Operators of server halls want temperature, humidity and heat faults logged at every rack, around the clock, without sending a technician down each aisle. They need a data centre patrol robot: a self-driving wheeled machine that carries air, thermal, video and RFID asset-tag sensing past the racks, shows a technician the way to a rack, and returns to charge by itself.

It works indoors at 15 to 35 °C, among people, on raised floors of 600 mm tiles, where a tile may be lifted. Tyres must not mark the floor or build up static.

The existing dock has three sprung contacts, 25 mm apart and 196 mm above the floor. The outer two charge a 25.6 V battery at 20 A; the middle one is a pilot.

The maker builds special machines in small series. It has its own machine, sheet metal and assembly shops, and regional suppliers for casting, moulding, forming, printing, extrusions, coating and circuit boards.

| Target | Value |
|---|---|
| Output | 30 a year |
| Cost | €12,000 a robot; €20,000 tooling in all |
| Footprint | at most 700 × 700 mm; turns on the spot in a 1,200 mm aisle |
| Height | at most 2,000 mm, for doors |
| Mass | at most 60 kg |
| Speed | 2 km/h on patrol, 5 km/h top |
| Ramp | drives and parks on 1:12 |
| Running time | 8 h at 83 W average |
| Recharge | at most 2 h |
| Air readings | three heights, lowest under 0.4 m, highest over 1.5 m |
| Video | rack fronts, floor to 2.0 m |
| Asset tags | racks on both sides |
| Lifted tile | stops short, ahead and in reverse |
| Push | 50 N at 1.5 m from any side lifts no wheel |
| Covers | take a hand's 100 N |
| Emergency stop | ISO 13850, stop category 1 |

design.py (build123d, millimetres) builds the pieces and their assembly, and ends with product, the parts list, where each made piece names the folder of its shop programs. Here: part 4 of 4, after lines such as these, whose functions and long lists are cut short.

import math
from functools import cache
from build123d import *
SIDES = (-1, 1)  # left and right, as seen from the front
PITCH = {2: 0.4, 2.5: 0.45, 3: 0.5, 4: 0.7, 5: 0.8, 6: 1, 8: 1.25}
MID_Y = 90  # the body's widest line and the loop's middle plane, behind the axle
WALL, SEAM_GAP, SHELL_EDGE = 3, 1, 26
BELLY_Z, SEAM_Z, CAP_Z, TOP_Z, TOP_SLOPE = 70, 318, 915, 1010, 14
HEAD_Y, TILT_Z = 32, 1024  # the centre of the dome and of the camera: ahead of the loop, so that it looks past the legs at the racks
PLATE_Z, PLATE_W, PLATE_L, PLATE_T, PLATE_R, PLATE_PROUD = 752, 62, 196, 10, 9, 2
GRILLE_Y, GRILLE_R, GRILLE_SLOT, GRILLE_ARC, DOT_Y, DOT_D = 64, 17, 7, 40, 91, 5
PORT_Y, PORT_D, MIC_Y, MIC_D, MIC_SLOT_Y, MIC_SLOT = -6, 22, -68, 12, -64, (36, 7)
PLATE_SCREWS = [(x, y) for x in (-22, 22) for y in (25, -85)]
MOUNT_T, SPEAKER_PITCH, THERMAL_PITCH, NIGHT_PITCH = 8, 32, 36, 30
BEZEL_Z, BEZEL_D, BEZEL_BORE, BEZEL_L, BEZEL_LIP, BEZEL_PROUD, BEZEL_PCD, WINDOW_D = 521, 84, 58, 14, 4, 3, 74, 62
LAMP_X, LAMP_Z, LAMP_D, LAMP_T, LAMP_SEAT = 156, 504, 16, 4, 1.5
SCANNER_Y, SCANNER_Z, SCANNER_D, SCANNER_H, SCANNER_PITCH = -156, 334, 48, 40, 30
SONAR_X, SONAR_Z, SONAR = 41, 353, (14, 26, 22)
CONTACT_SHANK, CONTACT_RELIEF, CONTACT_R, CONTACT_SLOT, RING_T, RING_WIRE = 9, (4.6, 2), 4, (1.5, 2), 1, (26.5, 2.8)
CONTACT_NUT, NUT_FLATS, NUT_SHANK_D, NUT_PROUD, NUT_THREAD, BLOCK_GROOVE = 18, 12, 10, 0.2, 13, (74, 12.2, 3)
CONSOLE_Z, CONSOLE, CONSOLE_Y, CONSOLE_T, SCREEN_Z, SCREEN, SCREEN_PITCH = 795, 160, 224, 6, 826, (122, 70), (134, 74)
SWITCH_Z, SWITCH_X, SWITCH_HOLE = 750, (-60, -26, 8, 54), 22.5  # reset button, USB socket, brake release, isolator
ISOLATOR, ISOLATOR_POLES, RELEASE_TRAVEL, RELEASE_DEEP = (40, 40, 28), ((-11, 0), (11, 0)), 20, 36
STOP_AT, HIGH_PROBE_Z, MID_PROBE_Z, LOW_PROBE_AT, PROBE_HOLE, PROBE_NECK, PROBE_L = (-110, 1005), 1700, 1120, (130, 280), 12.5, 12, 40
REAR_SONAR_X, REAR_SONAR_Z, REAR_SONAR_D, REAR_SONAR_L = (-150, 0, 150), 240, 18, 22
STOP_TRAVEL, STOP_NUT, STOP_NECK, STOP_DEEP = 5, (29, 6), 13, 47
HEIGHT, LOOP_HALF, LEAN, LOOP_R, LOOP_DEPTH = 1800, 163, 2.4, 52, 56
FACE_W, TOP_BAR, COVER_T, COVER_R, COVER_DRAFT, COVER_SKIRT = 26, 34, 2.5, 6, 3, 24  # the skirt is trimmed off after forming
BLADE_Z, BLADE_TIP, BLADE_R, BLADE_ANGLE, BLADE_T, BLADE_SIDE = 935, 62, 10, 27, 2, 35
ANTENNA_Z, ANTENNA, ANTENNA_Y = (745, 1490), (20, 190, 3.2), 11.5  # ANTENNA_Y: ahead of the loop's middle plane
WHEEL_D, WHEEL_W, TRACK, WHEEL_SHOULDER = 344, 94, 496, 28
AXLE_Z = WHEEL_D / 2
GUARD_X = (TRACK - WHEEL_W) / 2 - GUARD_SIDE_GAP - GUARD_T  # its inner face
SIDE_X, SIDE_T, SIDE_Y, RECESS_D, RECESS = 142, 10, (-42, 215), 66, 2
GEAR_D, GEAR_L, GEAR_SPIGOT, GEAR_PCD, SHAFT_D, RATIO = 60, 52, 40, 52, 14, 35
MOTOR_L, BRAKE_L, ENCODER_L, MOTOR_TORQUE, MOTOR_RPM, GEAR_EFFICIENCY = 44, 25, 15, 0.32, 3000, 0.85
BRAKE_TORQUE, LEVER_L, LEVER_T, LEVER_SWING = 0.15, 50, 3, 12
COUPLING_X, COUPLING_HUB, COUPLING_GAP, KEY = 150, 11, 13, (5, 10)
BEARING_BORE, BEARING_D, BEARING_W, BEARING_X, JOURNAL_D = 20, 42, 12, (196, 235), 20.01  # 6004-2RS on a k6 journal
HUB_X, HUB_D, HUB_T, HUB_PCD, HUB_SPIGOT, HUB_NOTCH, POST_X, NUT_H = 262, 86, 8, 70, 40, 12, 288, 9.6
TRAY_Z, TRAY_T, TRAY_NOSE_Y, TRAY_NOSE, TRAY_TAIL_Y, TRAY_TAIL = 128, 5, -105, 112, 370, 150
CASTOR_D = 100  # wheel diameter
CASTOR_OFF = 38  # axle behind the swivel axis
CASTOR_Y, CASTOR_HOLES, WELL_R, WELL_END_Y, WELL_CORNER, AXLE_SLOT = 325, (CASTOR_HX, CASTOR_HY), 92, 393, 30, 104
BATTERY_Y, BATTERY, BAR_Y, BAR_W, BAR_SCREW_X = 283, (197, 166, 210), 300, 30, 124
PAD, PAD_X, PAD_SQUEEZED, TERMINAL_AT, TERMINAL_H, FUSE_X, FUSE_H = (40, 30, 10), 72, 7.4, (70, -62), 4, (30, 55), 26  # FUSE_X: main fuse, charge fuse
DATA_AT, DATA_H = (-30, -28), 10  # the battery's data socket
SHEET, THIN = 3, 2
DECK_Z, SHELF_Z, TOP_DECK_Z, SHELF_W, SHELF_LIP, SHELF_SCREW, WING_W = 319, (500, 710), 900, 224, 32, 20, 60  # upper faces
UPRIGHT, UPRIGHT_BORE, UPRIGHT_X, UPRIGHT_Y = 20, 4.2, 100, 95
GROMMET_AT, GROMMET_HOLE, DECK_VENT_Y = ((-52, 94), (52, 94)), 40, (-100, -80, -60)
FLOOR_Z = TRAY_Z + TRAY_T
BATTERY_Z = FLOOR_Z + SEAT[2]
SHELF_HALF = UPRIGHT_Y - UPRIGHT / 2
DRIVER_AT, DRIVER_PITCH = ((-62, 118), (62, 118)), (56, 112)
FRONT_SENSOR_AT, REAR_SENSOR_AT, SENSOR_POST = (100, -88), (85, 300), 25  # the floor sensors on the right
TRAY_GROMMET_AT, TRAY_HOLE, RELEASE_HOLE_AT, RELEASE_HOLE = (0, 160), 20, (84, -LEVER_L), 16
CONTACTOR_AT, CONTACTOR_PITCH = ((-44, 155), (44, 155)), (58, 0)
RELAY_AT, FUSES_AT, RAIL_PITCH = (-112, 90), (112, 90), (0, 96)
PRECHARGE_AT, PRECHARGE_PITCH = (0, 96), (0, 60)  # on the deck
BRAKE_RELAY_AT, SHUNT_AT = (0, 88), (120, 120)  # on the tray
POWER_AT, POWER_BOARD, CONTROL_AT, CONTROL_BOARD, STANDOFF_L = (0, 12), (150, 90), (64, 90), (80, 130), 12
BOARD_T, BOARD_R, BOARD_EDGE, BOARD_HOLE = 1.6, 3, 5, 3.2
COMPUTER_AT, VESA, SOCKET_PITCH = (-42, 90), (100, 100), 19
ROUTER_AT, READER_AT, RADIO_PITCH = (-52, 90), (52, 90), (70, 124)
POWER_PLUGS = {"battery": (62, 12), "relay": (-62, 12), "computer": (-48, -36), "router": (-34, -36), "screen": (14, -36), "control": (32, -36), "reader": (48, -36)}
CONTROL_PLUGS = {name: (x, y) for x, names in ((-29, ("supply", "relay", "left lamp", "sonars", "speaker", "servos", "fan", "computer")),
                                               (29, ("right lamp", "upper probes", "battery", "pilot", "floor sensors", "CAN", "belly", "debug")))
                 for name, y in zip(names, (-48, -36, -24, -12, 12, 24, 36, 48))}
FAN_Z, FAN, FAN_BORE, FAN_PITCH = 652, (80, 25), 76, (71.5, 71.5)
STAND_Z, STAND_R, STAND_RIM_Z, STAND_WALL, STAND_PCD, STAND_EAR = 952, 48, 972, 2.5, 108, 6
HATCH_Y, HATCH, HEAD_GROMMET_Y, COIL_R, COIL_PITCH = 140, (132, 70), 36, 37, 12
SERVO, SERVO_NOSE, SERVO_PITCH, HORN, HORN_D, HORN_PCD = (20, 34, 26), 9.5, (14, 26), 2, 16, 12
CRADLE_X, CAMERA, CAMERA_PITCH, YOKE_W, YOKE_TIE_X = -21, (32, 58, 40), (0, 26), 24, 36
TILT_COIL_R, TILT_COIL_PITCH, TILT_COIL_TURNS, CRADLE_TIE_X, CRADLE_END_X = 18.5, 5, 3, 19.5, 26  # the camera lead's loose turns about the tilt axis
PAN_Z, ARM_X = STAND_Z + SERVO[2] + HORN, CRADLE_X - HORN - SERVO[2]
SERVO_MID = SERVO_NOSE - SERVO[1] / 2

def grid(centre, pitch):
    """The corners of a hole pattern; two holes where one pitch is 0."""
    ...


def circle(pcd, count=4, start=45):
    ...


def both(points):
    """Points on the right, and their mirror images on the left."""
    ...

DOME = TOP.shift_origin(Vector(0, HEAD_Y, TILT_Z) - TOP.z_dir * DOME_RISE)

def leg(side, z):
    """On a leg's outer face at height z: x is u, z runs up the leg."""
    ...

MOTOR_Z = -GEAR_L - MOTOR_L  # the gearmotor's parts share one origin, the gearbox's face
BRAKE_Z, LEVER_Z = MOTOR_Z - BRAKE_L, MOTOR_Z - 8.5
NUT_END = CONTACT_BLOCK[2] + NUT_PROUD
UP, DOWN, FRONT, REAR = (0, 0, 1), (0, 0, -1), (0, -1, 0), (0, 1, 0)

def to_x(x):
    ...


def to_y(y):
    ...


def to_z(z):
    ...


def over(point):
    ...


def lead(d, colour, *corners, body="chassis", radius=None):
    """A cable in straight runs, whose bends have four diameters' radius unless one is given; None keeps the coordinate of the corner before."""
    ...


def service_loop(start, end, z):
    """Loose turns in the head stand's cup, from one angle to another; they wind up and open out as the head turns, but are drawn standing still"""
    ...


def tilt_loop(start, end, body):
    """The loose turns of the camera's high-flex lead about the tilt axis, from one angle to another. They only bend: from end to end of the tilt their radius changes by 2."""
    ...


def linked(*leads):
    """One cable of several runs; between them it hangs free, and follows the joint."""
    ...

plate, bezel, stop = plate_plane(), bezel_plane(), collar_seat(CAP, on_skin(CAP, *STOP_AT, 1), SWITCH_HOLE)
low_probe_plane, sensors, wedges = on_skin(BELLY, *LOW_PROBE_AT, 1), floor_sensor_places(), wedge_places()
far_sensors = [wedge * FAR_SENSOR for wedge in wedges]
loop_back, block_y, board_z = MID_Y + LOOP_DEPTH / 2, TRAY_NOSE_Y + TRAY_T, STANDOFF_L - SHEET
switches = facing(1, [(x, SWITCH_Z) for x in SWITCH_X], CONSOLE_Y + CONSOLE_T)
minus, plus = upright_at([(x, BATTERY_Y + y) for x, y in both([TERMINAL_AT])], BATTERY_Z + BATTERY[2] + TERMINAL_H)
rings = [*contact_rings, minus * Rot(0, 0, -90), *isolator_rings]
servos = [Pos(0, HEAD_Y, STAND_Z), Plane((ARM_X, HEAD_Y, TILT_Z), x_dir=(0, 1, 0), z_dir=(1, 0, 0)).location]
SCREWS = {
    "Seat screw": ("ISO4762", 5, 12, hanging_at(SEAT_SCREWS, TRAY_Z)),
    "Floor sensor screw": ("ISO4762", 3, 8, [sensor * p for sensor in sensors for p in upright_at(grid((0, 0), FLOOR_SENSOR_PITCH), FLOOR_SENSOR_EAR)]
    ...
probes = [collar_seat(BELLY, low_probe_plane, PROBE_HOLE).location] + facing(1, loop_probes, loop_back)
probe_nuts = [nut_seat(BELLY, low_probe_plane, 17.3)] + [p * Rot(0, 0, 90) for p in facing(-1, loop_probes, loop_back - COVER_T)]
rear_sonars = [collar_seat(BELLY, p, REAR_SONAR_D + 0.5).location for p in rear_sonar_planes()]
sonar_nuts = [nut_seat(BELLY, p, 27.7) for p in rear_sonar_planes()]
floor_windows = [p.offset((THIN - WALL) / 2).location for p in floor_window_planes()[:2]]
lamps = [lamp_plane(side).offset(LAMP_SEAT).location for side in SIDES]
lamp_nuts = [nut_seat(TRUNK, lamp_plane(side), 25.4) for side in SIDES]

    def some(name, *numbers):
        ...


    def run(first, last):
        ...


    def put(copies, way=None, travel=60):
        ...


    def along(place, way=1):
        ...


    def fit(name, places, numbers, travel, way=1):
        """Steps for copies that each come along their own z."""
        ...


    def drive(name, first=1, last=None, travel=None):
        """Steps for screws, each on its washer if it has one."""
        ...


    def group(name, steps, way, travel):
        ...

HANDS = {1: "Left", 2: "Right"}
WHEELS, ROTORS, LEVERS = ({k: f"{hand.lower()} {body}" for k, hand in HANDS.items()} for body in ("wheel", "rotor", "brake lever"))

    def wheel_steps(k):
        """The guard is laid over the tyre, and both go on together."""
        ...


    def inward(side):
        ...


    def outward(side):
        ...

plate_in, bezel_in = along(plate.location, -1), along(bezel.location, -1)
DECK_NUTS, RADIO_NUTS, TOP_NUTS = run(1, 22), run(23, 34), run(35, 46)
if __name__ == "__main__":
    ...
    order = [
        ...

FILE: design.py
        *group("loop", [put("Loop core-1"), *[put(f"Tube clamp-{n}", along(leg(SIDES[k - 1], 0), -1), 470) for k in HANDS for n in (k + 2, k)],
                        put(some("Panel block", 1, 2), DOWN, 30), *drive("Core screw", 7, 8), put("@panel", DOWN, 120), *drive("Saddle screw", 1, 2),
                        *[put(some("Saddle", *run(3 * k - 2, 3 * k)), inward(SIDES[k - 1]), 30) for k in HANDS], *drive("Core screw", 1, 6),
                        *[put(f"Blade-{k}", inward(SIDES[k - 1]), 40) for k in HANDS],
                        *[put(f"{HANDS[k]} leg cover-1", outward(SIDES[k - 1]), 50) for k in HANDS], *drive("Cover screw", 1, 4),
                        put("@front cover", FRONT, 60), put("@rear cover", REAR, 60), *drive("Cover screw", 5, 10), *drive("Saddle screw", 3, 22)], UP, 780),
        *drive("Clamp screw"),
        {"group": "tilt", "steps": [put(["Servo case-2", "Servo horn-2"]), put("Tilt cradle-1", (1, 0, 0), 10), *drive("Horn screw", 5, 8), put("Zoom camera-1", UP, 40), *drive("Camera screw")]},
        {"group": "head", "steps": [put("Head stand-1"), put(["Servo case-1", "Servo horn-1"], UP, 10), *drive("Servo screw", 1, 4), put("Pan yoke-1", UP, 10), *drive("Horn screw", 1, 4),
                                    put("@tilt", UP, 60), *drive("Servo screw", 5, 8)]},
        put("@head", UP, 160), *drive("Stand screw", travel=160), put("Dome-1", along(DOME.location), 80), *drive("Dome screw"),
        put("Battery-1", UP, 200), put(some("Battery pad", 1, 2), UP, 10), put("Battery bar-1", UP, 50), *drive("Bar screw"),
        put(["Terminal fuse-1", "Ring terminal-4"], UP, 10), *drive("Terminal screw", 1, 2),
        {"group": "plate", "steps": [put("Sensor mount-1"), put("Sensor plate-1", along(plate.location), 15), *drive("Plate screw", 1, 4), put("Microphone-1", plate_in, 10),
                                     put(["Loudspeaker-1", "Thermal camera-1"], plate_in, 20), *drive("Sensor screw", 1, 6)]},
        {"group": "bezel", "steps": [put("Round bezel-1"), put("Camera window-1", bezel_in, 15), put("Camera mount-1", bezel_in, 15), *drive("Plate screw", 5, 7),
                                     put("Night camera-1", bezel_in, 20), *drive("Sensor screw", 7, 10)]},
        {"group": "fascia", "steps": [put("Scanner fascia-1"), put(some("Ultrasonic sensor", 1, 2), REAR, 40)]},
        *group("front", [put("Front shell-1"), put("@plate", REAR, 30), put("@bezel", REAR, 30), put("@fascia", REAR, 60), put("Band-1", FRONT, 260),
                         *[put(f"{HANDS[k]} lamp pod-1", along(lamps[k - 1]), 15) for k in HANDS], *fit("Lamp", lamps, HANDS, 25), *fit("Lamp nut", lamp_nuts, HANDS, 18)], FRONT, 260),
        *drive("Shell screw", 13, 16),
        put("Rear shell-1", REAR, 320), *drive("Shell screw", 1, 4), *drive("Shell screw", 9, 12),
        *group("belly", [put("Belly-1"), *fit("Floor window", floor_windows, HANDS, 10), *fit("Climate probe", probes, [1], 22), *fit("Probe nut", probe_nuts, [1], 18),
                         *fit("Rear ultrasonic sensor", rear_sonars, run(1, 3), 26), *fit("Ultrasonic sensor nut", sonar_nuts, run(1, 3), 24)], DOWN, 260), *drive("Belly screw"),
        put(some("Charging contact", 1, 2, 3), FRONT, 45), put(["Castor plate-1", "Castor fork-1", "Castor wheel-1"], DOWN, 70), *drive("Castor screw"), *wheel_steps(1), *wheel_steps(2),
    ]

    def port(centre, base):
        """Gives points on a unit, from its own coordinates."""
        return lambda x, y, z: (centre[0] + x, centre[1] + y, base + z)

    def local(place):
        return lambda *point: tuple((place * Pos(*point)).position)

    fuses, relay, precharge = port(FUSES_AT, DECK_Z), port(RELAY_AT, DECK_Z), port(PRECHARGE_AT, DECK_Z)
    brake_relay, shunt = port(BRAKE_RELAY_AT, FLOOR_Z), port(SHUNT_AT, FLOOR_Z)
    charge_contactor, drive_contactor = (port(c, DECK_Z) for c in CONTACTOR_AT)
    driver, duct = ({side: port(c, z) for side, c in zip(SIDES, centres)} for centres, z in ((DRIVER_AT, FLOOR_Z), (GROMMET_AT, DECK_Z)))
    computer, router, reader = port(COMPUTER_AT, SHELF_Z[0]), port(ROUTER_AT, SHELF_Z[1]), port(READER_AT, SHELF_Z[1])
    power = {name: port(POWER_AT, DECK_Z + board_z)(*p, BOARD_T) for name, p in POWER_PLUGS.items()}
    control = {name: port(CONTROL_AT, SHELF_Z[0] + board_z)(*p, BOARD_T) for name, p in CONTROL_PLUGS.items()}
    on_plate, on_bezel, on_stop = local(plate.offset(-PLATE_T - MOUNT_T).location), local(bezel.offset(-BEZEL_L - MOUNT_T).location), local(stop.location)
    reset, usb, release, _ = map(local, switches)
    low_probe, mid_probe, high_probe = map(local, probes)
    pan_servo, tilt_servo = map(local, servos)
    on_lamp, on_sensor, on_sonar = ([local(place) for place in places] for places in (lamps, sensors + far_sensors, rear_sonars))
    dock_plus, dock_pilot, dock_minus, battery_minus, isolator_out, isolator_in = (local(ring)(0, *RING_WIRE) for ring in rings)
    main_fuse, charge_fuse = (local(plus)(-x, 0, FUSE_H) for x in FUSE_X)
    battery_data, sonar_y, PAIR = port((0, BATTERY_Y), BATTERY_Z + BATTERY[2])(*DATA_AT, DATA_H), SCANNER_Y + SONAR[2], (("red", -1.25), ("black", 1.25))
    lever_eye = {side: (side * (SIDE_X + LEVER_Z + LEVER_T / 2), -LEVER_L, AXLE_Z) for side in SIDES}
    PLUG_ROOM, HEAD_RISE = 52, TOP_DECK_Z - 14  # from a socket of the computer to its lead's first corner; where the head's leads are upright

    def motor_leads(side):
        """Phases with Hall sensors, and encoder, from the driver; the brake from the brake relay; and to that relay the driver's brake output and its two inputs for safe torque off."""
        sockets = ((5, driver[side](side * 22, -42, 30), MOTOR_Z + 16, 34, 9, 50), (3, driver[side](-side * 22, -42, 30), BRAKE_Z - 8, 20.5, 7, 26),
                   (3, brake_relay(side * 5, -36, 30), BRAKE_Z + 8, 26.5, 4, 34))
        return [*[lead(d, "black", start, to_z(AXLE_Z + rise), (side * (SIDE_X + z), y, None), to_z(AXLE_Z + top)) for d, start, z, y, top, rise in sockets],
                lead(3, "black", driver[side](0, -42, 30), to_z(AXLE_Z + 42), over(brake_relay(side * 10, -31, 0)), brake_relay(side * 10, -31, 30)),
                lead(3, "yellow", driver[side](0, -54, 16), to_z(AXLE_Z + 12), over(brake_relay(side * 16, -34, 0)), brake_relay(side * 16, -34, 30))]

    def from_computer(d, colour, way, socket, *rest):
        """From one of five sockets on the front (-1) or the rear (1), straight for a plug's length."""
        x = (socket - 2) * SOCKET_PITCH
        return lead(d, colour, computer(x, way * 65, 22), computer(x, way * (65 + PLUG_ROOM), 22), *rest)

    def down_from_shelf(name, height, lane_y, level, *rest):
        """Over the lower shelf's right edge, and in again under it."""
        return lead(3, "grey", control[name], to_z(SHELF_Z[0] + height), (UPRIGHT_X + 42, lane_y, None), to_z(level), *rest)

    def up_the_leg(side, way):
        """Past the top deck's wing, before (-1) or behind it (1), into the nose of a blade."""
        return [(side * (UPRIGHT_X + 43), MID_Y + way * 44, None), to_z(TOP_DECK_Z + 14), local(leg(side, BLADE_Z))(49.5, -side * way * 4.6, -21)]

    def antenna_leads(side):
        low, high = (local(leg(side, z)) for z in ANTENNA_Z)
        u, y = COVER_T + ANTENNA[2] + 1.1, side * (ANTENNA_Y + 6)
        return [lead(3, "black", reader(10 + 20 * side, 40, 33), to_z(ANTENNA_Z[0] + 42), (side * UPRIGHT_X, MID_Y - ANTENNA_Y - 6, None), low(u, y, 45)),
                lead(3, "black", reader(20 * side - 10, 40, 33), to_z(SHELF_Z[1] + 144), *up_the_leg(side, -1), high(49.5, side * 4.6, -80), high(26, y, -80), high(u, y, -80))]

    # Supply rails
    #   25.6 V, 30 Ah   battery -> 40 A fuse on its plus -> isolator -> fuse block (6 mm2); the block's negative bus is the one star point
    #   charge, 20 A    dock contacts -> charge contactor -> 30 A fuse on the battery's plus (6 mm2). The line joins on the battery's side of the isolator, which so cuts
    #                   off both. The dock's pilot contact feeds the contactor's coil: the contacts are dead off the dock, and a flat battery charges
    #   drives, 2 x 10 A peak   fuse block (20 A) -> drive contactor -> both drivers (2.5 mm2); each driver feeds its motor (100 W) and encoder, and through a contact of the
    #                   brake relay its brake (24 V 6 W). The shunt regulator on the drivers' side clamps at 32 V and takes 200 W: a stop from top speed gives 140 W, 48 J
    #   precharge, 1.7 A   fuse block (3 A) -> a contact of the safety relay -> 15 ohm -> the drivers' side of the contactor, which so closes on 2 V and 40 A at most
    #   logic, 3 A      fuse block (5 A) -> power board: 12 V 3 A to the computer, whose USB feeds cameras and scanner;
    #                   12 V 3 A to router, screen and safety relay; 12 V 3 A to RFID reader and control board
    #   control board   12 V to servos, lamps, fan and the coils of drive contactor and brake relay; its own 5 V 1 A to sonars, floor sensors, probes and the loudspeaker's amplifier;
    #                   CAN to the drivers and to the battery's gauge; it senses the pilot
    # Stop circuit: the stop button's two channels go to the safety relay. At once it opens the precharge and orders both drivers to stop (the cable between them carries
    # CAN and this order); 0.8 s later one contact drops the drive contactor and another the brake relay. The contactor cuts the supply. The brake relay cuts both channels
    # of each driver's safe torque off and both brake coils, so the brakes close whatever the drivers do and whatever the motors feed into the bus. The computer stays on.
    # The contactor's mirror contact and an opening contact of the brake relay lie in series with the reset button: if either has welded, the safety relay does not reset.
    # The brake release's contact and the control board's switch lie in series with both coils: a pulled knob keeps the drives dead, and the board cuts them if the drivers
    # run on against a sonar, a floor sensor or an obstacle. The board closes its switch only when the drivers report a charged bus.
    # A cable that runs alone to a unit has all of that unit's cores. The front shell's leads hang in bights
    # Plugs, ties and the Bowden wire's nipple are not drawn
    cables = [
        lead(5, "red", main_fuse, to_z(410), (*isolator_in[:2], 470), isolator_in),
        lead(5, "red", isolator_out, to_z(432), over(fuses(7, 36, 0)), fuses(7, 36, 34)),
        lead(5, "black", battery_minus, to_x(-8), to_z(424), over(fuses(-7, 36, 0)), fuses(-7, 36, 34)),
        lead(5, "red", dock_plus, to_z(258), over(duct[-1](-6, 8, 0)), to_z(408), over(charge_contactor(-12, 0, 0)), charge_contactor(-12, 0, 60)),
        lead(5, "red", charge_contactor(12, 0, 60), to_z(412), over(charge_fuse), charge_fuse),
        lead(5, "black", dock_minus, to_z(258), over(duct[1](2, -10, 0)), to_z(385), over(fuses(-8, -36, 0)), fuses(-8, -36, 34)),
        lead(3, "grey", dock_pilot, to_z(250), over(duct[-1](1, -11, 0)), to_z(385), over(charge_contactor(-4, -23.5, 0)), charge_contactor(-4, -23.5, 40)),
        lead(3, "black", charge_contactor(4, -23.5, 40), to_z(440), over(fuses(0, 36, 0)), fuses(0, 36, 34)),
        down_from_shelf("pilot", 50, 150, 452, over(charge_contactor(0, -23.5, 0)), charge_contactor(0, -23.5, 40)),
        down_from_shelf("battery", 58, 142, 446, (0, 150, None), over(battery_data), battery_data),
        lead(4, "red", fuses(12, 12, 24), to_z(402), over(drive_contactor(12, 0, 0)), drive_contactor(12, 0, 60)),
        lead(4, "red", drive_contactor(-14, -2, 60), to_z(400), over(duct[1](-7, 9, 0)), to_z(200), over(driver[1](18, 42, 0)), driver[1](18, 42, 30)),
        lead(4, "red", drive_contactor(-10, 2, 60), to_z(410), over(duct[-1](8, 6, 0)), to_z(200), over(driver[-1](26, 42, 0)), driver[-1](26, 42, 30)),
        lead(4, "black", fuses(-1, -36, 34), to_z(396), over(duct[1](11, -3, 0)), to_z(200), over(driver[1](26, 42, 0)), driver[1](26, 42, 30)),
        lead(4, "black", fuses(5, -36, 34), to_z(422), over(duct[-1](8, -6, 0)), to_z(190), over(driver[-1](18, 42, 0)), driver[-1](18, 42, 30)),
        lead(2.5, "red", fuses(12, 0, 24), to_z(414), over(relay(0, -16, 0)), relay(0, -16, 78)),
        lead(2.5, "red", relay(9, -16, 78), to_z(408), (-60, 68, None), over(precharge(0, -17, 0)), precharge(0, -17, 20)),
        lead(2.5, "red", precharge(0, 17, 20), to_z(396), over(drive_contactor(-15, 3, 0)), drive_contactor(-15, 3, 60)),
        *[lead(3, colour, driver[1](x, 45.5, 30), to_z(z), over(shunt(to, 34, 0)), shunt(to, 34, 36)) for colour, x, z, to in (("red", 22, 192, 5), ("black", 27.5, 184, -5))],
        *motor_leads(-1), *motor_leads(1),
        lead(4, "black", fuses(12, -24, 24), to_z(374), fuses(14, -64, 55), over(power["battery"]), power["battery"]),
        lead(3, "black", power["relay"], to_z(416), over(relay(-9, -32, 0)), relay(-9, -32, 78)),
        from_computer(4, "black", 1, 3, to_z(446), over(power["computer"]), power["computer"]),
        lead(3, "black", power["router"], to_z(SHELF_Z[1] + 13), router(18, -60, 13)),
        lead(3, "black", power["reader"], to_z(SHELF_Z[1] + 11), reader(-4, -60, 11)),
        lead(3, "black", power["screen"], to_z(SCREEN_Z), to_y(CONSOLE_Y + CONSOLE_T - 16)),
        lead(4, "black", power["control"], to_z(SHELF_Z[0] + 42), over(control["supply"]), control["supply"]),
        lead(4, "yellow", relay(-10, 32, 78), to_z(420), (-UPRIGHT_X - 32, MID_Y + 56, 455), to_z(TOP_DECK_Z + 30), on_stop(5, -44, -39), on_stop(5, -19, -39)),
        lead(3, "yellow", relay(10, 32, 78), to_z(436), (-68, 216, None), to_z(SWITCH_Z - 50), reset(0, -26, -28), reset(0, -10, -28)),
        lead(3, "yellow", relay(5, 32, 78), to_z(442), (-76, 168, None), to_y(220), to_z(SWITCH_Z - 48), (-30, 218, None), over(release(0, 0, -28)), release(0, -10, -28)),
        lead(3, "yellow", relay(0, 32, 78), to_z(426), over(duct[-1](-8, -6, 0)), to_z(190), over(driver[-1](-22, 42, 0)), driver[-1](-22, 42, 30)),
        lead(3, "yellow", relay(9, -32, 78), to_z(434), over(drive_contactor(-56, -22.5, 0)), drive_contactor(-56, -22.5, 35), drive_contactor(-7, -22.5, 35)),
        lead(3, "yellow", relay(-9, 16, 78), to_z(417), (-60, 130, None), over(drive_contactor(0, 23.5, 0)), drive_contactor(0, 23.5, 40)),  # the mirror contact
        lead(4, "yellow", relay(0, 16, 78), to_z(414), over(duct[-1](-13, 3, 0)), to_z(236), over(brake_relay(-12, 34, 0)), brake_relay(-12, 34, 30)),  # the brake relay's coil and opening contact
        lead(3, "yellow", relay(0, -32, 78), to_z(440), (-12, -8, None), to_z(SHELF_Z[0] + 66), over(control["relay"]), control["relay"]),
        linked(lead(5, "black", release(0, 0, -RELEASE_DEEP), to_y(MID_Y), (*RELEASE_HOLE_AT, None), to_z(AXLE_Z), to_x(lever_eye[1][0] + 4), radius=40),  # the Bowden cable's sheath
               lead(5, "black", Vector(lever_eye[1]) + (1, 0, 0), lever_eye[1], body=LEVERS[2])),
        linked(lead(1.5, "grey", release(0, 0, 4 - RELEASE_DEEP), release(0, 0, 3 - RELEASE_DEEP), body="release knob"),  # and its wire, which runs on to the other lever
               lead(1.5, "grey", release(0, 0, -RELEASE_DEEP), to_y(MID_Y), (*RELEASE_HOLE_AT, None), to_z(AXLE_Z), to_x(lever_eye[1][0] + 4), radius=40),
               *[lead(1.5, "grey", Vector(lever_eye[side]) + (LEVER_T * (side < 0), 0, 0), Vector(lever_eye[side]) - (LEVER_T * (side > 0), 0, 0), body=LEVERS[k]) for k, side in ((2, 1), (1, -1))]),
        down_from_shelf("floor sensors", 50, 159, 409, over(duct[1](-9, -5, 0)), to_z(284), (56, -60, None), on_sensor[1](-4, -24, 7), on_sensor[1](-4, -9, 7)),
        lead(3, "grey", on_sensor[1](4, -9, 14), on_sensor[1](4, -26, 14), on_sensor[0](-4, -26, 14), on_sensor[0](-4, -9, 14)),
        lead(3, "grey", on_sensor[0](4, -9, 7), on_sensor[0](4, -30, 7), (0, 130, None), to_z(AXLE_Z + 28), over(TRAY_GROMMET_AT), to_z(TRAY_Z - 16), on_sensor[2](4, -60, 16), on_sensor[2](4, -9, 16)),
        lead(3, "grey", on_sensor[2](-4, -9, 10), on_sensor[2](-4, -60, 10), on_sensor[3](4, -60, 10), on_sensor[3](4, -9, 10)),
        down_from_shelf("CAN", 50, 168, 390, over(duct[1](2, 6, 0)), to_z(212), over(driver[1](0, 42, 0)), driver[1](0, 42, 30)),
        lead(4, "grey", driver[1](-22, 42, 30), to_z(222), over(driver[-1](0, 42, 0)), driver[-1](0, 42, 30)),
        down_from_shelf("belly", 50, 177, 378, over(duct[1](9, 6, 0)), to_z(LOW_PROBE_AT[1]), (SIDE_X - 24, 160, None), (None, 200, 180), (None, 250, LOW_PROBE_AT[1]),
                        low_probe(0, 3, -PROBE_NECK - 16), low_probe(0, 3, -PROBE_NECK)),
        lead(3, "grey", low_probe(0, -3, -PROBE_NECK), low_probe(0, -3, -PROBE_NECK - 14), on_sonar[2](0, 4, -REAR_SONAR_L - 16), on_sonar[2](0, 4, -REAR_SONAR_L)),
        *[lead(3, "grey", on_sonar[1 + side](0, -4, -REAR_SONAR_L), on_sonar[1 + side](0, -4, -REAR_SONAR_L - 22), (side * 104, 310, 300), to_y(360), (side * 90, 374, None),
               on_sonar[1](-side * 4, 0, -REAR_SONAR_L - 18), on_sonar[1](-side * 4, 0, -REAR_SONAR_L)) for side in SIDES],
        lead(3, "grey", control["upper probes"], to_z(SHELF_Z[0] + 66), *up_the_leg(1, 1), local(leg(1, MID_PROBE_Z))(49.5, -4.6, -3), mid_probe(5.7, -2, -9.3)),
        lead(3, "grey", mid_probe(5.7, 2, -9.3), local(leg(1, MID_PROBE_Z))(49.5, -4.6, 1), local(leg(1, HIGH_PROBE_Z))(49.5, -4.6, 16), on_sensor[5](-4, -32, 14), on_sensor[5](-4, -9, 14)),
        *[lead(3, "grey", on_sensor[k](4 * side, -9, 7), on_sensor[k](4 * side, -30, 7), high_probe(-side * 34, 12, -12), high_probe(-side * 18, 0, -9), high_probe(-side * 6, 0, -9))
          for k, side in ((4, -1), (5, 1))],
        *antenna_leads(-1), *antenna_leads(1),
        *[lead(2, colour, Vector(control["left lamp"]) + (k, 0, 0), to_z(SHELF_Z[0] + 76 + k), (22 + k, 10, None), (k - 90, -50 - k, None), to_z(420 + k), over(on_lamp[0](k, -8, -16)), on_lamp[0](k, -8, -16))
          for colour, k in PAIR],
        *[lead(2, colour, Vector(control["right lamp"]) + (k, 0, 0), to_z(SHELF_Z[0] + 60 + k), (k + 122, 20, None), to_z(420 + k), over(on_lamp[1](k, -8, -16)), on_lamp[1](k, -8, -16)) for colour, k in PAIR],
        lead(3, "grey", control["sonars"], to_z(SHELF_Z[0] + 86), (SONAR_X, -44, None), to_z(SONAR_Z + 7), to_y(sonar_y)),
        lead(3, "grey", (SONAR_X, sonar_y, SONAR_Z), to_y(-100), to_x(-SONAR_X), to_y(sonar_y)),
        *[lead(2, colour, Vector(control["speaker"]) + (x, 0, 0), to_z(SHELF_Z[0] + 110), (24 + x, -36, None), to_z(520), to_y(-60), to_z(770), on_plate(x, GRILLE_Y, -40), on_plate(x, GRILLE_Y, -18))
          for colour, x in PAIR],
        lead(3, "grey", control["fan"], to_z(SHELF_Z[0] + 80), (0, MID_Y + SHELF_HALF + FAN[1] / 2, None), to_z(FAN_Z - FAN[0] / 2 + 0.25)),
        from_computer(3, "black", 1, 4, to_z(SHELF_Z[0] + 52), over(control["computer"]), control["computer"]),
        from_computer(4, "blue", -1, 1, to_z(SHELF_Z[1] + 17), router(-18, -75, 17), router(-18, -60, 17)),
        lead(4, "blue", router(0, -60, 19), to_y(4), to_x(READER_AT[0] + 4), reader(4, -60, 19)),
        from_computer(4, "black", -1, 0, to_z(430), over(on_bezel(0, 0, -40)), on_bezel(0, 0, -40), on_bezel(0, 0, -14)),
        from_computer(4, "black", -1, 3, to_z(456), to_y(-62), to_z(690), on_plate(0, PORT_Y, -48), on_plate(0, PORT_Y, -24)),
        from_computer(3, "black", -1, 2, to_z(462), to_y(-66), to_z(630), on_plate(0, MIC_Y, -20), on_plate(0, MIC_Y, MOUNT_T - 5)),
        from_computer(4, "black", -1, 4, to_z(SCANNER_Z + 9), (0, -100, None), to_y(SCANNER_Y + SCANNER_D / 2)),
        from_computer(4, "black", 1, 1, to_z(570), (-58, 184, 610), to_z(SCREEN_Z), to_y(CONSOLE_Y + CONSOLE_T - 16)),
        from_computer(4, "black", 1, 2, to_z(560), (-52, 184, 600), to_z(SWITCH_Z - 35), over(usb(0, 0, -20)), usb(0, -10, -20)),
        lead(3, "grey", Vector(control["servos"]) + (2, 0, 0), to_z(SHELF_Z[0] + 94), (75, 182, None), to_z(HEAD_RISE - 12), (0, HEAD_Y + 26, None), to_z(STAND_Z + 8), pan_servo(0, SERVO_NOSE, 8)),
        linked(lead(3, "grey", Vector(control["servos"]) - (2, 0, 0), to_z(SHELF_Z[0] + 88), (80, 190, None), to_z(HEAD_RISE - 6), (2, HEAD_Y + 39, None), to_z(TOP_DECK_Z - 2)),
               service_loop(105, 1562, TOP_DECK_Z + 10), lead(3, "grey", tilt_servo(24, -53, 20.7), tilt_servo(24, -12, 20.7), tilt_servo(SERVO[0] / 2, -12, 20.7), body="yoke")),
        linked(from_computer(3, "black", 1, 0, to_z(570), (-66, 184, 610), to_z(HEAD_RISE - 20), (12, HEAD_Y + COIL_R, None), to_z(TOP_DECK_Z + 4)), service_loop(90, 1422, TOP_DECK_Z + 16),
               lead(3, "black", (COIL_R, HEAD_Y, STAND_RIM_Z + 1), to_z(PAN_Z + 2 * THIN), body="yoke"),
               tilt_loop(0, 360 * TILT_COIL_TURNS - 225, "yoke"), tilt_loop(360 * TILT_COIL_TURNS - 90, 360 * TILT_COIL_TURNS, "camera")),
        lead(2, "green", on_plate(PLATE_SCREWS[2][0] + 2, PLATE_SCREWS[2][1], -3), on_plate(PLATE_SCREWS[2][0] + 2, PLATE_SCREWS[2][1], -24), (60, -60, 590),  # discharges the plate
             (UPRIGHT_X + 2, -32, SHELF_Z[1] - SHELF_SCREW), to_y(MID_Y - SHELF_HALF - UPRIGHT - 4.7)),
    ]

    def made(name, material, finish, threads=()):
        return {name: {"folder": name.lower().replace(" ", "_"), "material": material, "finish": finish, **({"threads": list(threads)} if threads else {})}}

    def bought(name, sold_as, grams, finish, material="ABS", threads=()):
        return {name: {"bought": sold_as, "grams": grams, "finish": finish, "material": material, **({"threads": list(threads)} if threads else {})}}

    def thread(d, z0, z1, points=((0, 0),), male=False, pitch=None):
        return [{"male": male, "d": d, "pitch": pitch or PITCH[d], "from": [x, y, z0], "to": [x, y, z1]} for x, y in points]

    SHEET_ALU, BAR_ALU, STEEL = "aluminium 5052-H32", "aluminium 6061-T6", "steel C45"
    GLOSS, BLACK, GREY, WHITE = "#0d0e10 paint", "#17181a plastic", "#757a80 paint", "#e4e4e6 paint"
    UNIT = f"brushless planetary gearbox motor 60 mm, 24 V 100 W, {RATIO}:1, keyed shaft 14 x 19, with {BRAKE_TORQUE} N m spring brake, hand release and 500-line encoder"
    CASTOR, COUPLING = "swivel castor, top plate 100 x 85, 100 x 32 non-marking, static-dissipative polyurethane, 150 kg", "jaw coupling size 14, steel hubs, bores 14 with keyway, 64 Shore D spider, 16 N m rated, 32 peak"
    SERVO_UNIT, STOP = "smart servo 12 V, 1.0 N m stall, 288:1, with absolute encoder", "emergency stop button 22 mm, 40 mm head, twist release, 2 NC"
    RELEASE, BATTERY_SWITCH = "push-pull control 22 mm with Bowden cable, 20 mm stroke, twist lock, 1 NC", "rotary battery isolator 22 mm with key and two M6 terminals, 48 V 100 A"
    panel_thread = thread(22, -14, -0.5, male=True, pitch=1.5)
    pieces = {}

    for entry in (
        *[made(name, SHEET_ALU, "aluminium") for name in ("Deck", "Lower shelf", "Upper shelf", "Top deck", "Battery bar")],
        *[made(name, SHEET_ALU, "#17181a paint") for name in ("Pan yoke", "Tilt cradle", "Inner rim half", "Outer rim half")],
        *[made(name, BAR_ALU, "aluminium") for name in ("Left side plate", "Right side plate", "Tube clamp", "Bearing spacer", "Scanner seat")],
        *[made(name, "mild steel S235", "zinc steel") for name in ("Tray", "Battery seat")],
        made("Bearing housing", BAR_ALU, "#17181a paint"), made("Sensor plate", BAR_ALU, "anodised aluminium"), made("Round bezel", BAR_ALU, "anodised aluminium"),
        made("Upright", "aluminium 6063-T6", "aluminium"), made("Loop core", "aluminium 6063-T6", "aluminium"), made("Stub axle", STEEL, "blackened steel"),
        made("Contact block", "phenolic laminate", "#5a3a22 plastic"), made("Charging contact", "brass C360", "nickel", thread(6, -CONTACT_SHANK, -CONTACT_RELIEF[1], male=True)),
        made("Contact nut", "brass C360", "nickel", thread(6, NUT_END, NUT_END - NUT_THREAD) + thread(6, -CONTACT_NUT, NUT_THREAD - CONTACT_NUT)),
        *[made(name, "ABS", GLOSS) for name in ("Belly", "Front shell", "Rear shell", "Cap", "Hub cap")],
        bought("Dome", "optical camera dome 140 mm, smoked polycarbonate, injection moulded, with flange", 125, "#121417 plastic", "PC"),
        made("Camera window", "acrylic", "#201a3c plastic"), made("Floor window", "acrylic", "#121417 plastic"),
        *[made(name, "ABS", GREY) for name in ("Front loop cover", "Rear loop cover", "Cross panel")], made("Blade", "ABS", "#39414d plastic"),
        *[made(name, "PETG", WHITE) for name in ("Band", "Left leg cover", "Right leg cover")], made("Scanner fascia", "PETG", "#85858a paint"),
        *[made(name, "PETG", "#b4b5b8 paint") for name in ("Left lamp pod", "Right lamp pod")], *[made(name, "PETG", GLOSS) for name in ("Left flank cover", "Right flank cover", "Left wheel guard", "Right wheel guard")],
        *[made(name, "ABS", BLACK) for name in ("Left front lug", "Right front lug", "Left rear lug", "Right rear lug", "Left top lug", "Right top lug", "Front rib", "Camera mount", "Saddle", "Panel block", "Sensor wedge")],
        *[made(name, "PETG", BLACK) for name in ("Sensor mount", "Console", "Rear rib", "Head stand", "Fan duct", "Dome ring")], made("Power board", "FR4", "green"), made("Control board", "FR4", "green"),
        bought("Gearbox case", UNIT, 620, "steel", "steel", thread(5, 0, -11, circle(GEAR_PCD))), bought("Gearbox output", UNIT, 210, "steel", "steel"),
        bought("Motor stator", UNIT, 430, "#17181a paint", "aluminium"), bought("Motor rotor", UNIT, 170, "steel", "steel"),
        bought("Brake body", UNIT, 180, "zinc steel", "steel"), bought("Brake disc", UNIT, 13, "blackened steel", "steel"), bought("Brake lever", UNIT, 14, "zinc steel", "steel"),
        bought("Encoder housing", UNIT, 12, BLACK), bought("Encoder disc", UNIT, 3, "aluminium", "aluminium"),
        bought("Coupling hub", COUPLING, 56, "blackened steel", "steel", [{"male": False, "d": 4, "pitch": PITCH[4], "from": [0, -15, COUPLING_HUB / 2], "to": [0, -SHAFT_D / 2, COUPLING_HUB / 2]}]),
        bought("Coupling spider", COUPLING, 5, "green plastic", "TPU"), bought("Key", "square-ended parallel key DIN6885 B 5 x 5 x 10, steel C45", 2, "steel", STEEL),
        bought("Lock nut", "self-locking bearing nut GUK M20x1 with nylon ring, 32 x 9.6", 26, "steel", "steel", thread(20, 0, NUT_H, pitch=1)),
        {"Circlip": {"bought": "bore circlip DIN 472 42 x 1.75, groove 44.5 x 1.85", "grams": 5, "material": "spring steel", "finish": "blackened steel", "flexible": True}},
        bought("Hub seal", "V-ring seal VA-50", 6, "black rubber", "rubber NBR"),
        *[bought(name, "heavy washer DIN 7349 M5, 5.3 x 15 x 2", 2.4, "zinc steel", "steel") for name in ("Shelf washer", "Belly washer")],
        *[bought(name, "spring lock washer M6, DIN 127 B, 6.1 x 11.8 x 1.6", 0.9, "zinc steel", "steel") for name in ("Contact washer", "Terminal washer")],
        bought("Wheel washer", "wedge-locking washer pair M8, 8.7 x 16.6 x 2", 2.4, "zinc steel", "steel"),
        bought("Slot nut", "slot nut M5 for a 6 mm slot, with spring ball", 3, "zinc steel", "steel", thread(5, -0.8, -5.3)),
        bought("Sensor post", "hexagon standoff M3 x 25, female at both ends", 4, "nickel", "brass", thread(3, 0, 8) + thread(3, SENSOR_POST, SENSOR_POST - 8)),
        bought("Ring terminal", "sleeved cable lug with an M6 eye, for 6 mm2, 48 A", 2, "tin", "copper"),  # the pilot's thin core is folded to fill its barrel
        bought("Terminal fuse", "battery terminal fuses 40 A and 30 A, 58 V, on a twin holder", 90, "red plastic", "copper"),
        bought("Battery pad", "self-adhesive EPDM foam pad 40 x 30 x 10", 1, "black rubber", "foam"),
        bought("Tyre", "smooth foam-filled tyre 344 x 94 for an 8 inch split rim, non-marking, static-dissipative", 2100, "#111214 rubber", "rubber"),
        bought("Castor plate", CASTOR, 295, "zinc steel", "steel"), bought("Castor fork", CASTOR, 304, "zinc steel", "steel"), bought("Castor wheel", CASTOR, 198, "dark grey rubber", "rubber"),
        bought("Battery", "LiFePO4 battery 25.6 V 30 Ah with protection board, thermistor and charge gauge on CAN", 7600, "#27496d plastic",
               threads=thread(6, BATTERY[2] + TERMINAL_H, BATTERY[2] + TERMINAL_H - 12, both([TERMINAL_AT]))),
        bought("Motor driver", "brushless servo driver 24 V, 10 A rated, 20 A peak, CAN, with brake output and two-channel safe torque off", 260, "#17181a paint", "aluminium"),
        bought("Contactor", "DC contactor 50 A with mirror contact, coil 9 to 36 V 2 W with suppressor", 190, BLACK),
        bought("Safety relay", "safety relay 12 V 2 W, two channels, manual reset with feedback loop, two instant and two delayed contacts 6 A, signal output", 180, "yellow plastic"),
        bought("Brake relay", "force-guided relay on a screw socket, 4 NO and 2 NC 6 A, coil 12 V 0.5 W with diode", 90, "yellow plastic"),
        bought("Precharge resistor", "aluminium-housed resistor 15 ohm 50 W", 35, "anodised aluminium", "aluminium"),
        bought("Shunt regulator", "shunt regulator for 24 V drives, clamps at 32 V, with 5 ohm resistor, 200 W peak", 110, "aluminium", "aluminium"),
        bought("Fuse block", "blade fuse block with negative bus: 20 A drives, 5 A logic, 3 A precharge", 140, "dark grey plastic"),
        bought("Computer", "fanless computer 12 V 20 W, VESA 100", 900, "#17181a paint", "aluminium", thread(4, 0, 7, grid((0, 0), VESA))),
        bought("Router", "Wi-Fi router with Ethernet switch, 12 V 4 W", 290, "#3b5f8a paint", "aluminium"),
        bought("RFID reader", "UHF RFID reader, four ports, 12 V 6 W", 330, "aluminium", "aluminium"),
        bought("RFID antenna", "UHF RFID patch antenna 190 x 20 with ground plane, for mounting on metal, self-adhesive", 24, "green", "FR4"),
        bought("Fan", "axial fan 80 x 80 x 25 with ribbed corners, 12 V 2 W, 64 m3/h", 74, BLACK), bought("Floor sensor", "time-of-flight distance sensor, 4 m, 100 Hz, RS-485, 5 V 0.2 W", 12, BLACK),
        bought("Servo case", SERVO_UNIT, 21, BLACK, threads=thread(2.5, 0, 5, grid((0, SERVO_MID), SERVO_PITCH))),
        bought("Servo horn", SERVO_UNIT, 3, "aluminium", "aluminium", thread(2, SERVO[2] + HORN, SERVO[2] + HORN - 4.5, circle(HORN_PCD))),
        bought("Zoom camera", "HD block camera, 10 x zoom, USB 5 V 3 W", 80, "dark grey paint", "aluminium", thread(2.5, -CAMERA[2] / 2, 5 - CAMERA[2] / 2, grid((0, 0), CAMERA_PITCH))),
        bought("Thermal camera", "thermal camera core 320 x 256, USB 5 V 1 W", 35, "#17181a paint", "aluminium"),
        bought("Night camera", "infrared night camera 38 x 38 with illuminator, USB 5 V 2 W", 30, BLACK),
        bought("Loudspeaker", "sealed voice loudspeaker on a 40 mm square flange, 8 ohm, 3 W", 35, "blackened steel", "steel"),
        bought("Microphone", "potted 10 mm microphone with lead, 3 V", 1, "#17181a paint", "aluminium"),
        bought("Lamp", "LED spot lamp 16 mm, 12 V 1 W", 9, "#4b4d52 plastic", "PC", thread(LAMP_D, -20, -0.5, male=True, pitch=1)),
        bought("Lamp nut", "hex lock nut M16x1, 22 across flats, 4 high", 7, "nickel", "brass", thread(LAMP_D, 0, 4, pitch=1)),
        bought("Laser scanner", "2D laser scanner 48 x 40, 12 m, class 1, USB 5 V 2 W", 110, GLOSS, "PC", thread(3, 0, 6, grid((0, 0), (SCANNER_PITCH, 0)))),
        bought("Ultrasonic sensor", "flat ultrasonic distance sensor 5 V 0.2 W", 12, BLACK), bought("Screen", "5 inch panel-mount touch screen, 12 V 3 W", 190, GLOSS),
        bought("Rear ultrasonic sensor", "ultrasonic distance sensor M18, 90 degree cone, RS-485, 5 V 0.2 W", 14, BLACK, "PC", thread(REAR_SONAR_D, -REAR_SONAR_L, -0.5, male=True, pitch=1)),
        bought("Ultrasonic sensor nut", "hex lock nut M18x1, 24 across flats, 4 high", 8, "nickel", "brass", thread(REAR_SONAR_D, 0, 4, pitch=1)),
        bought("Isolator", BATTERY_SWITCH, 110, BLACK, "PA6", thread(22, -CONSOLE_T, 10, male=True, pitch=1.5)
               + thread(6, -CONSOLE_T - ISOLATOR[2] - TERMINAL_H, 12 - CONSOLE_T - ISOLATOR[2] - TERMINAL_H, ISOLATOR_POLES)), bought("Isolator key", BATTERY_SWITCH, 6, "red plastic", "PA6"),
        bought("Brake release body", RELEASE, 45, BLACK, "PA6", panel_thread), bought("Brake release knob", RELEASE, 22, "yellow plastic", "PA6"),
        bought("Reset button", "push button 22 mm, 1 NO, 24 V", 25, "blue plastic", "PA6", panel_thread), bought("USB socket", "USB A panel socket 22 mm", 15, BLACK, "PA6", panel_thread),
        bought("Stop button body", STOP, 14, "yellow plastic", "PA6", thread(22, -STOP_NECK, -0.5, male=True, pitch=1.5)), bought("Stop button head", STOP, 14, "#c8201c plastic", "PA6"),
        bought("Stop button nut", STOP, 4, "grey plastic", "PA6", thread(22, -THIN, -THIN - STOP_NUT[1], pitch=1.5)), bought("Stop button contacts", STOP, 28, "grey plastic", "PA6"),
        bought("Panel nut", "hex lock nut M22x1.5, 26 across flats, 3 high", 5, "nickel", "brass", thread(22, 0, 3, pitch=1.5)),
        bought("Climate probe", "temperature and humidity probe M12 with a 40 mm stalk, RS-485, 5 V 0.1 W", 14, BLACK, "PC", thread(12, -PROBE_NECK, -0.5, male=True, pitch=1)),
        bought("Probe nut", "hex lock nut M12x1, 15 across flats, 2.5 high", 2, "nickel", "brass", thread(12, 0, 2.5, pitch=1)),
        bought("Grommet", "rubber grommet for a 40 mm hole, 40 x 32, 3 mm panel", 5, "black rubber", "rubber"),
        bought("Tray grommet", "rubber grommet for a 20 mm hole, 20 x 12, 5 mm panel", 2, "black rubber", "rubber"),
        bought("Release grommet", "rubber grommet for a 16 mm hole, 16 x 8, 3 mm panel", 1, "black rubber", "rubber"),
        bought("Belly post", "hexagon standoff M5 x 55, male and female", 12, "aluminium", "aluminium", thread(5, 0, 6, male=True) + thread(5, BELLY_Z + WALL - TRAY_Z, BELLY_Z + WALL - TRAY_Z + 12)),
        {name: {"bought": size} for name, size in (("Bearing outer ring", "BEARING 6004"), ("Bearing inner ring", "BEARING 6004"), ("Dowel", "ISO2338 4x12"), ("Set screw", "ISO4026 M4x6"),
                                                   ("Rim nut", "ISO7040 M6"), ("Shelf nut", "CLINCH M5"), ("Clinch nut", "CLINCH M4"), ("Standoff", "STANDOFF M3x12"), ("Insert", "INSERT M4x6"),
                                                   ("Lug washer", "ISO7089 M4"), ("Flank washer", "ISO7089 M4"), ("Guard washer", "ISO7089 M4"), ("Stand washer", "ISO7089 M4"), ("Console washer", "ISO7089 M5"))},
        {name: {"bought": f"{standard} {'M' * (standard != 'TAPPING')}{d}x{length}", "finish": "blackened steel"} for name, (standard, d, length, _) in SCREWS.items()},
    ):
        pieces.update(entry)

    def wheel_body(k):
        fours = run(4 * k - 3, 4 * k)
        return ([f"{name}-{k}" for name in ("Stub axle", "Gearbox output", "Coupling spider", "Bearing spacer", "Lock nut", "Inner rim half", "Outer rim half", "Tyre", "Hub cap")]
                + [f"{name}-{n}" for name in ("Coupling hub", "Key", "Set screw", "Bearing inner ring") for n in (k, k + 2)]
                + [f"{name}-{n}" for name in ("Rim screw", "Rim nut", "Wheel screw", "Wheel washer") for n in fours] + some("Hub cap screw", 2 * k - 1, 2 * k))

    def joined(how, base, copies):
        return [[copy, base, how] for copy in copies]

    wheel_torque = round(MOTOR_TORQUE * RATIO * GEAR_EFFICIENCY, 1)
    product = {
        "name": "Captain DC data centre patrol robot",
        "yearly": 30,
        "pieces": pieces,
        "bodies": {
            "chassis": ["Tray-1"],
            **{WHEELS[k]: wheel_body(k) for k in HANDS},
            **{ROTORS[k]: [f"{name}-{k}" for name in ("Motor rotor", "Brake disc", "Encoder disc")] for k in HANDS},
            **{LEVERS[k]: [f"Brake lever-{k}"] for k in HANDS},
            "release knob": ["Brake release knob-1"],
            "isolator key": ["Isolator key-1"],
            "castor fork": ["Castor fork-1"],
            "castor wheel": ["Castor wheel-1"],
            "stop button": ["Stop button head-1"],
            "yoke": ["Servo horn-1", "Pan yoke-1", "Servo case-2", *some("Horn screw", *run(1, 4)), *some("Servo screw", *run(5, 8))],
            "camera": ["Servo horn-2", "Tilt cradle-1", "Zoom camera-1", *some("Horn screw", *run(5, 8)), *some("Camera screw", 1, 2)],
        },
        "joins": [
            *joined("press", "Tray-1", some("Dowel", *run(1, 4))),
            *joined("press", "Deck-1", some("Standoff", *run(1, 6)) + some("Clinch nut", *DECK_NUTS)), *joined("press", "Lower shelf-1", some("Standoff", *run(7, 12)) + some("Shelf nut", *run(1, 4))),
            *joined("press", "Upper shelf-1", some("Shelf nut", *run(5, 8)) + some("Clinch nut", *RADIO_NUTS)), *joined("press", "Top deck-1", some("Clinch nut", *TOP_NUTS)),
            *joined("snap", "Deck-1", [*some("Grommet", 1, 2), "Release grommet-1"]), ["Grommet-3", "Top deck-1", "snap"], ["Tray grommet-1", "Tray-1", "snap"],
            # The knurled inserts are melted in with a hot tip, not pressed cold
            *joined("press", "Rear rib-1", some("Insert", 1, 2, *run(5, 8))), *joined("press", "Console-1", some("Insert", *run(9, 12))), *joined("press", "Dome ring-1", some("Insert", *run(17, 20))),
            *[[f"Insert-{n + k}", f"{HANDS[k]} {lug} lug-1", "press"] for lug, n in (("rear", 2), ("front", 12), ("top", 14)) for k in HANDS],
            *[join for k in HANDS for join in joined("press", f"{HANDS[k]} flank cover-1", some("Insert", 19 + 2 * k, 20 + 2 * k))],
            *joined("glue", "Front shell-1", ["Sensor mount-1", "Camera mount-1", "Scanner fascia-1", "Left lamp pod-1", "Right lamp pod-1", "Band-1"]),
            ["Dome ring-1", "Cap-1", "glue"], ["Camera window-1", "Round bezel-1", "glue"], ["Microphone-1", "Sensor mount-1", "glue"], *joined("glue", "Belly-1", some("Floor window", 1, 2)),
            *joined("glue", "Scanner fascia-1", some("Ultrasonic sensor", 1, 2)),
            # Pads, antennas and blades stick by adhesive tape, and can be peeled off
            *joined("glue", "Battery bar-1", some("Battery pad", 1, 2)), *joined("glue", "Front loop cover-1", some("RFID antenna", *run(1, 4))),
            *[join for k in HANDS for join in joined("glue", f"Blade-{k}", some("Saddle", *run(3 * k - 2, 3 * k)))],
            # Seals and tyres are stretched onto their seats; the rim's halves also squeeze the tyre's beads
            *[join for k in HANDS for join in ([f"Hub seal-{k}", f"Bearing housing-{k}", "press"], *joined("press", f"Tyre-{k}", [f"Inner rim half-{k}", f"Outer rim half-{k}"]))],
            *[join for k in HANDS for join in ([f"Circlip-{k}", f"Bearing housing-{k}", "snap"], *joined("clamp", "Loop core-1", some("Tube clamp", k, k + 2)))],
        ],
        "joints": [
            *[{"name": names[k], "type": "hinge", "on": "chassis", "moves": names[k], "at": [SIDES[k - 1] * x, 0, AXLE_Z], "axis": [1, 0, 0]}
              for names, x in ((WHEELS, sum(BEARING_X) / 2), (ROTORS, SIDE_X - GEAR_L - MOTOR_L / 2)) for k in HANDS],
            {"name": "castor swivel", "type": "hinge", "on": "chassis", "moves": "castor fork", "at": [0, CASTOR_Y, TRAY_Z - 10], "axis": [0, 0, 1]},
            {"name": "castor wheel", "type": "hinge", "on": "castor fork", "moves": "castor wheel", "at": [0, CASTOR_Y + CASTOR_OFF, CASTOR_D / 2], "axis": [1, 0, 0]},
            {"name": "stop", "type": "slide", "on": "chassis", "moves": "stop button", "at": list(stop.origin), "axis": along(stop.location, -1), "range": [0, STOP_TRAVEL]},
            {"name": "isolator", "type": "hinge", "on": "chassis", "moves": "isolator key", "at": list(switches[3].position), "axis": list(REAR), "range": [0, 90],
             "holds_by": ["Isolator key-1", "Isolator-1"]},
            {"name": "brake release", "type": "slide", "on": "chassis", "moves": "release knob", "at": list(switches[2].position), "axis": list(REAR), "range": [0, RELEASE_TRAVEL],
             "holds_by": ["Brake release knob-1", "Brake release body-1"]},
            *[{"name": LEVERS[k], "type": "hinge", "on": "chassis", "moves": LEVERS[k], "at": [SIDES[k - 1] * (SIDE_X + LEVER_Z), 0, AXLE_Z], "axis": [0, 0, -SIDES[k - 1]], "range": [0, LEVER_SWING]}
              for k in HANDS],
            {"name": "pan", "type": "hinge", "on": "chassis", "moves": "yoke", "at": [0, HEAD_Y, PAN_Z], "axis": [0, 0, 1], "range": [-170, 170]},
            {"name": "tilt", "type": "hinge", "on": "yoke", "moves": "camera", "at": [CRADLE_X, HEAD_Y, TILT_Z], "axis": [-1, 0, 0], "range": [-30, 90]},
        ],
        "couples": [
            *[{"follows": ROTORS[k], "drive": WHEELS[k], "ratio": RATIO, "between": [f"Motor rotor-{k}", f"Gearbox output-{k}"], "unit": True} for k in HANDS],
            *[{"follows": LEVERS[k], "drive": "brake release", "ratio": LEVER_SWING / RELEASE_TRAVEL, "cable": True} for k in HANDS],
        ],
        # The robot pitches forward at 146 N of braking on its tyres, on the level as on a ramp. So the drivers limit the current, not the deceleration: to 100 N in braking
        # and reversing, which is 2 m/s2 on the level. The peak acts only forward, where it presses the castor down, and is for a threshold. The spring brakes give 72 N with
        # the gears' friction, 94 N if they are 30% over their rating; the relay that closes them also takes the motors' torque off, so the two never add.
        # Speeds, and the way to a standstill on the motors (0.1 s to act), or on the spring brakes if the drivers run on (0.25 s), against the floor sensors' lead:
        #   5 km/h, straight ahead on the level       620 or 1,020 against 1,170 (far sensors)
        #   2 km/h on patrol, in turns and on ramps   130 or 250 on the level, 190 or 390 down 1:12, against 590 (near sensors)
        #   0.2 m/s in reverse                        30 or 65 against 76 behind the trailing castor, 152 once it has swung round
        # The servos' torque is limited to 0.8
        "drives": [
            *[{"joint": WHEELS[k], "by": [f"Motor stator-{k}", f"Motor rotor-{k}"], "rated": wheel_torque, "peak": 2 * wheel_torque, "speed": round(6 * MOTOR_RPM / RATIO), "brake": True} for k in HANDS],
            *[{"joint": name, "by": [f"Servo case-{k}", f"Servo horn-{k}"], "rated": 0.3, "peak": 0.8, "speed": 60, "brake": False} for k, name in ((1, "pan"), (2, "tilt"))],
        ],
        "tools": [{"on": "Zoom camera-1", "at": [0, HEAD_Y - CAMERA[1] / 2, TILT_Z], "payload_kg": 0}],
        "rolls": {"along": list(FRONT), "wheels": [[WHEELS[1], "Tyre-1"], [WHEELS[2], "Tyre-2"], ["castor wheel", "Castor wheel-1"]]},
        "cables": cables,
        "order": order,
        "show": [
            {"light": True, "seconds": 0.3},
            {"move": {"roll": 600}, "seconds": 1.5},
            {"move": {"pan": 90, "tilt": -10}, "seconds": 1},
            {"move": {"tilt": 60}, "seconds": 1},
            {"move": {"pan": -90, "tilt": 10}, "seconds": 1.5},
            {"move": {"roll": 1200, "pan": 0, "tilt": 0}, "seconds": 1.5},
        ],
        "spec": {"size": [2 * (TRACK - GUARD_X), 609, HEIGHT], "grams": 50000, "volts": 25.6, "watts": 83, "run_hours": 8},
    }
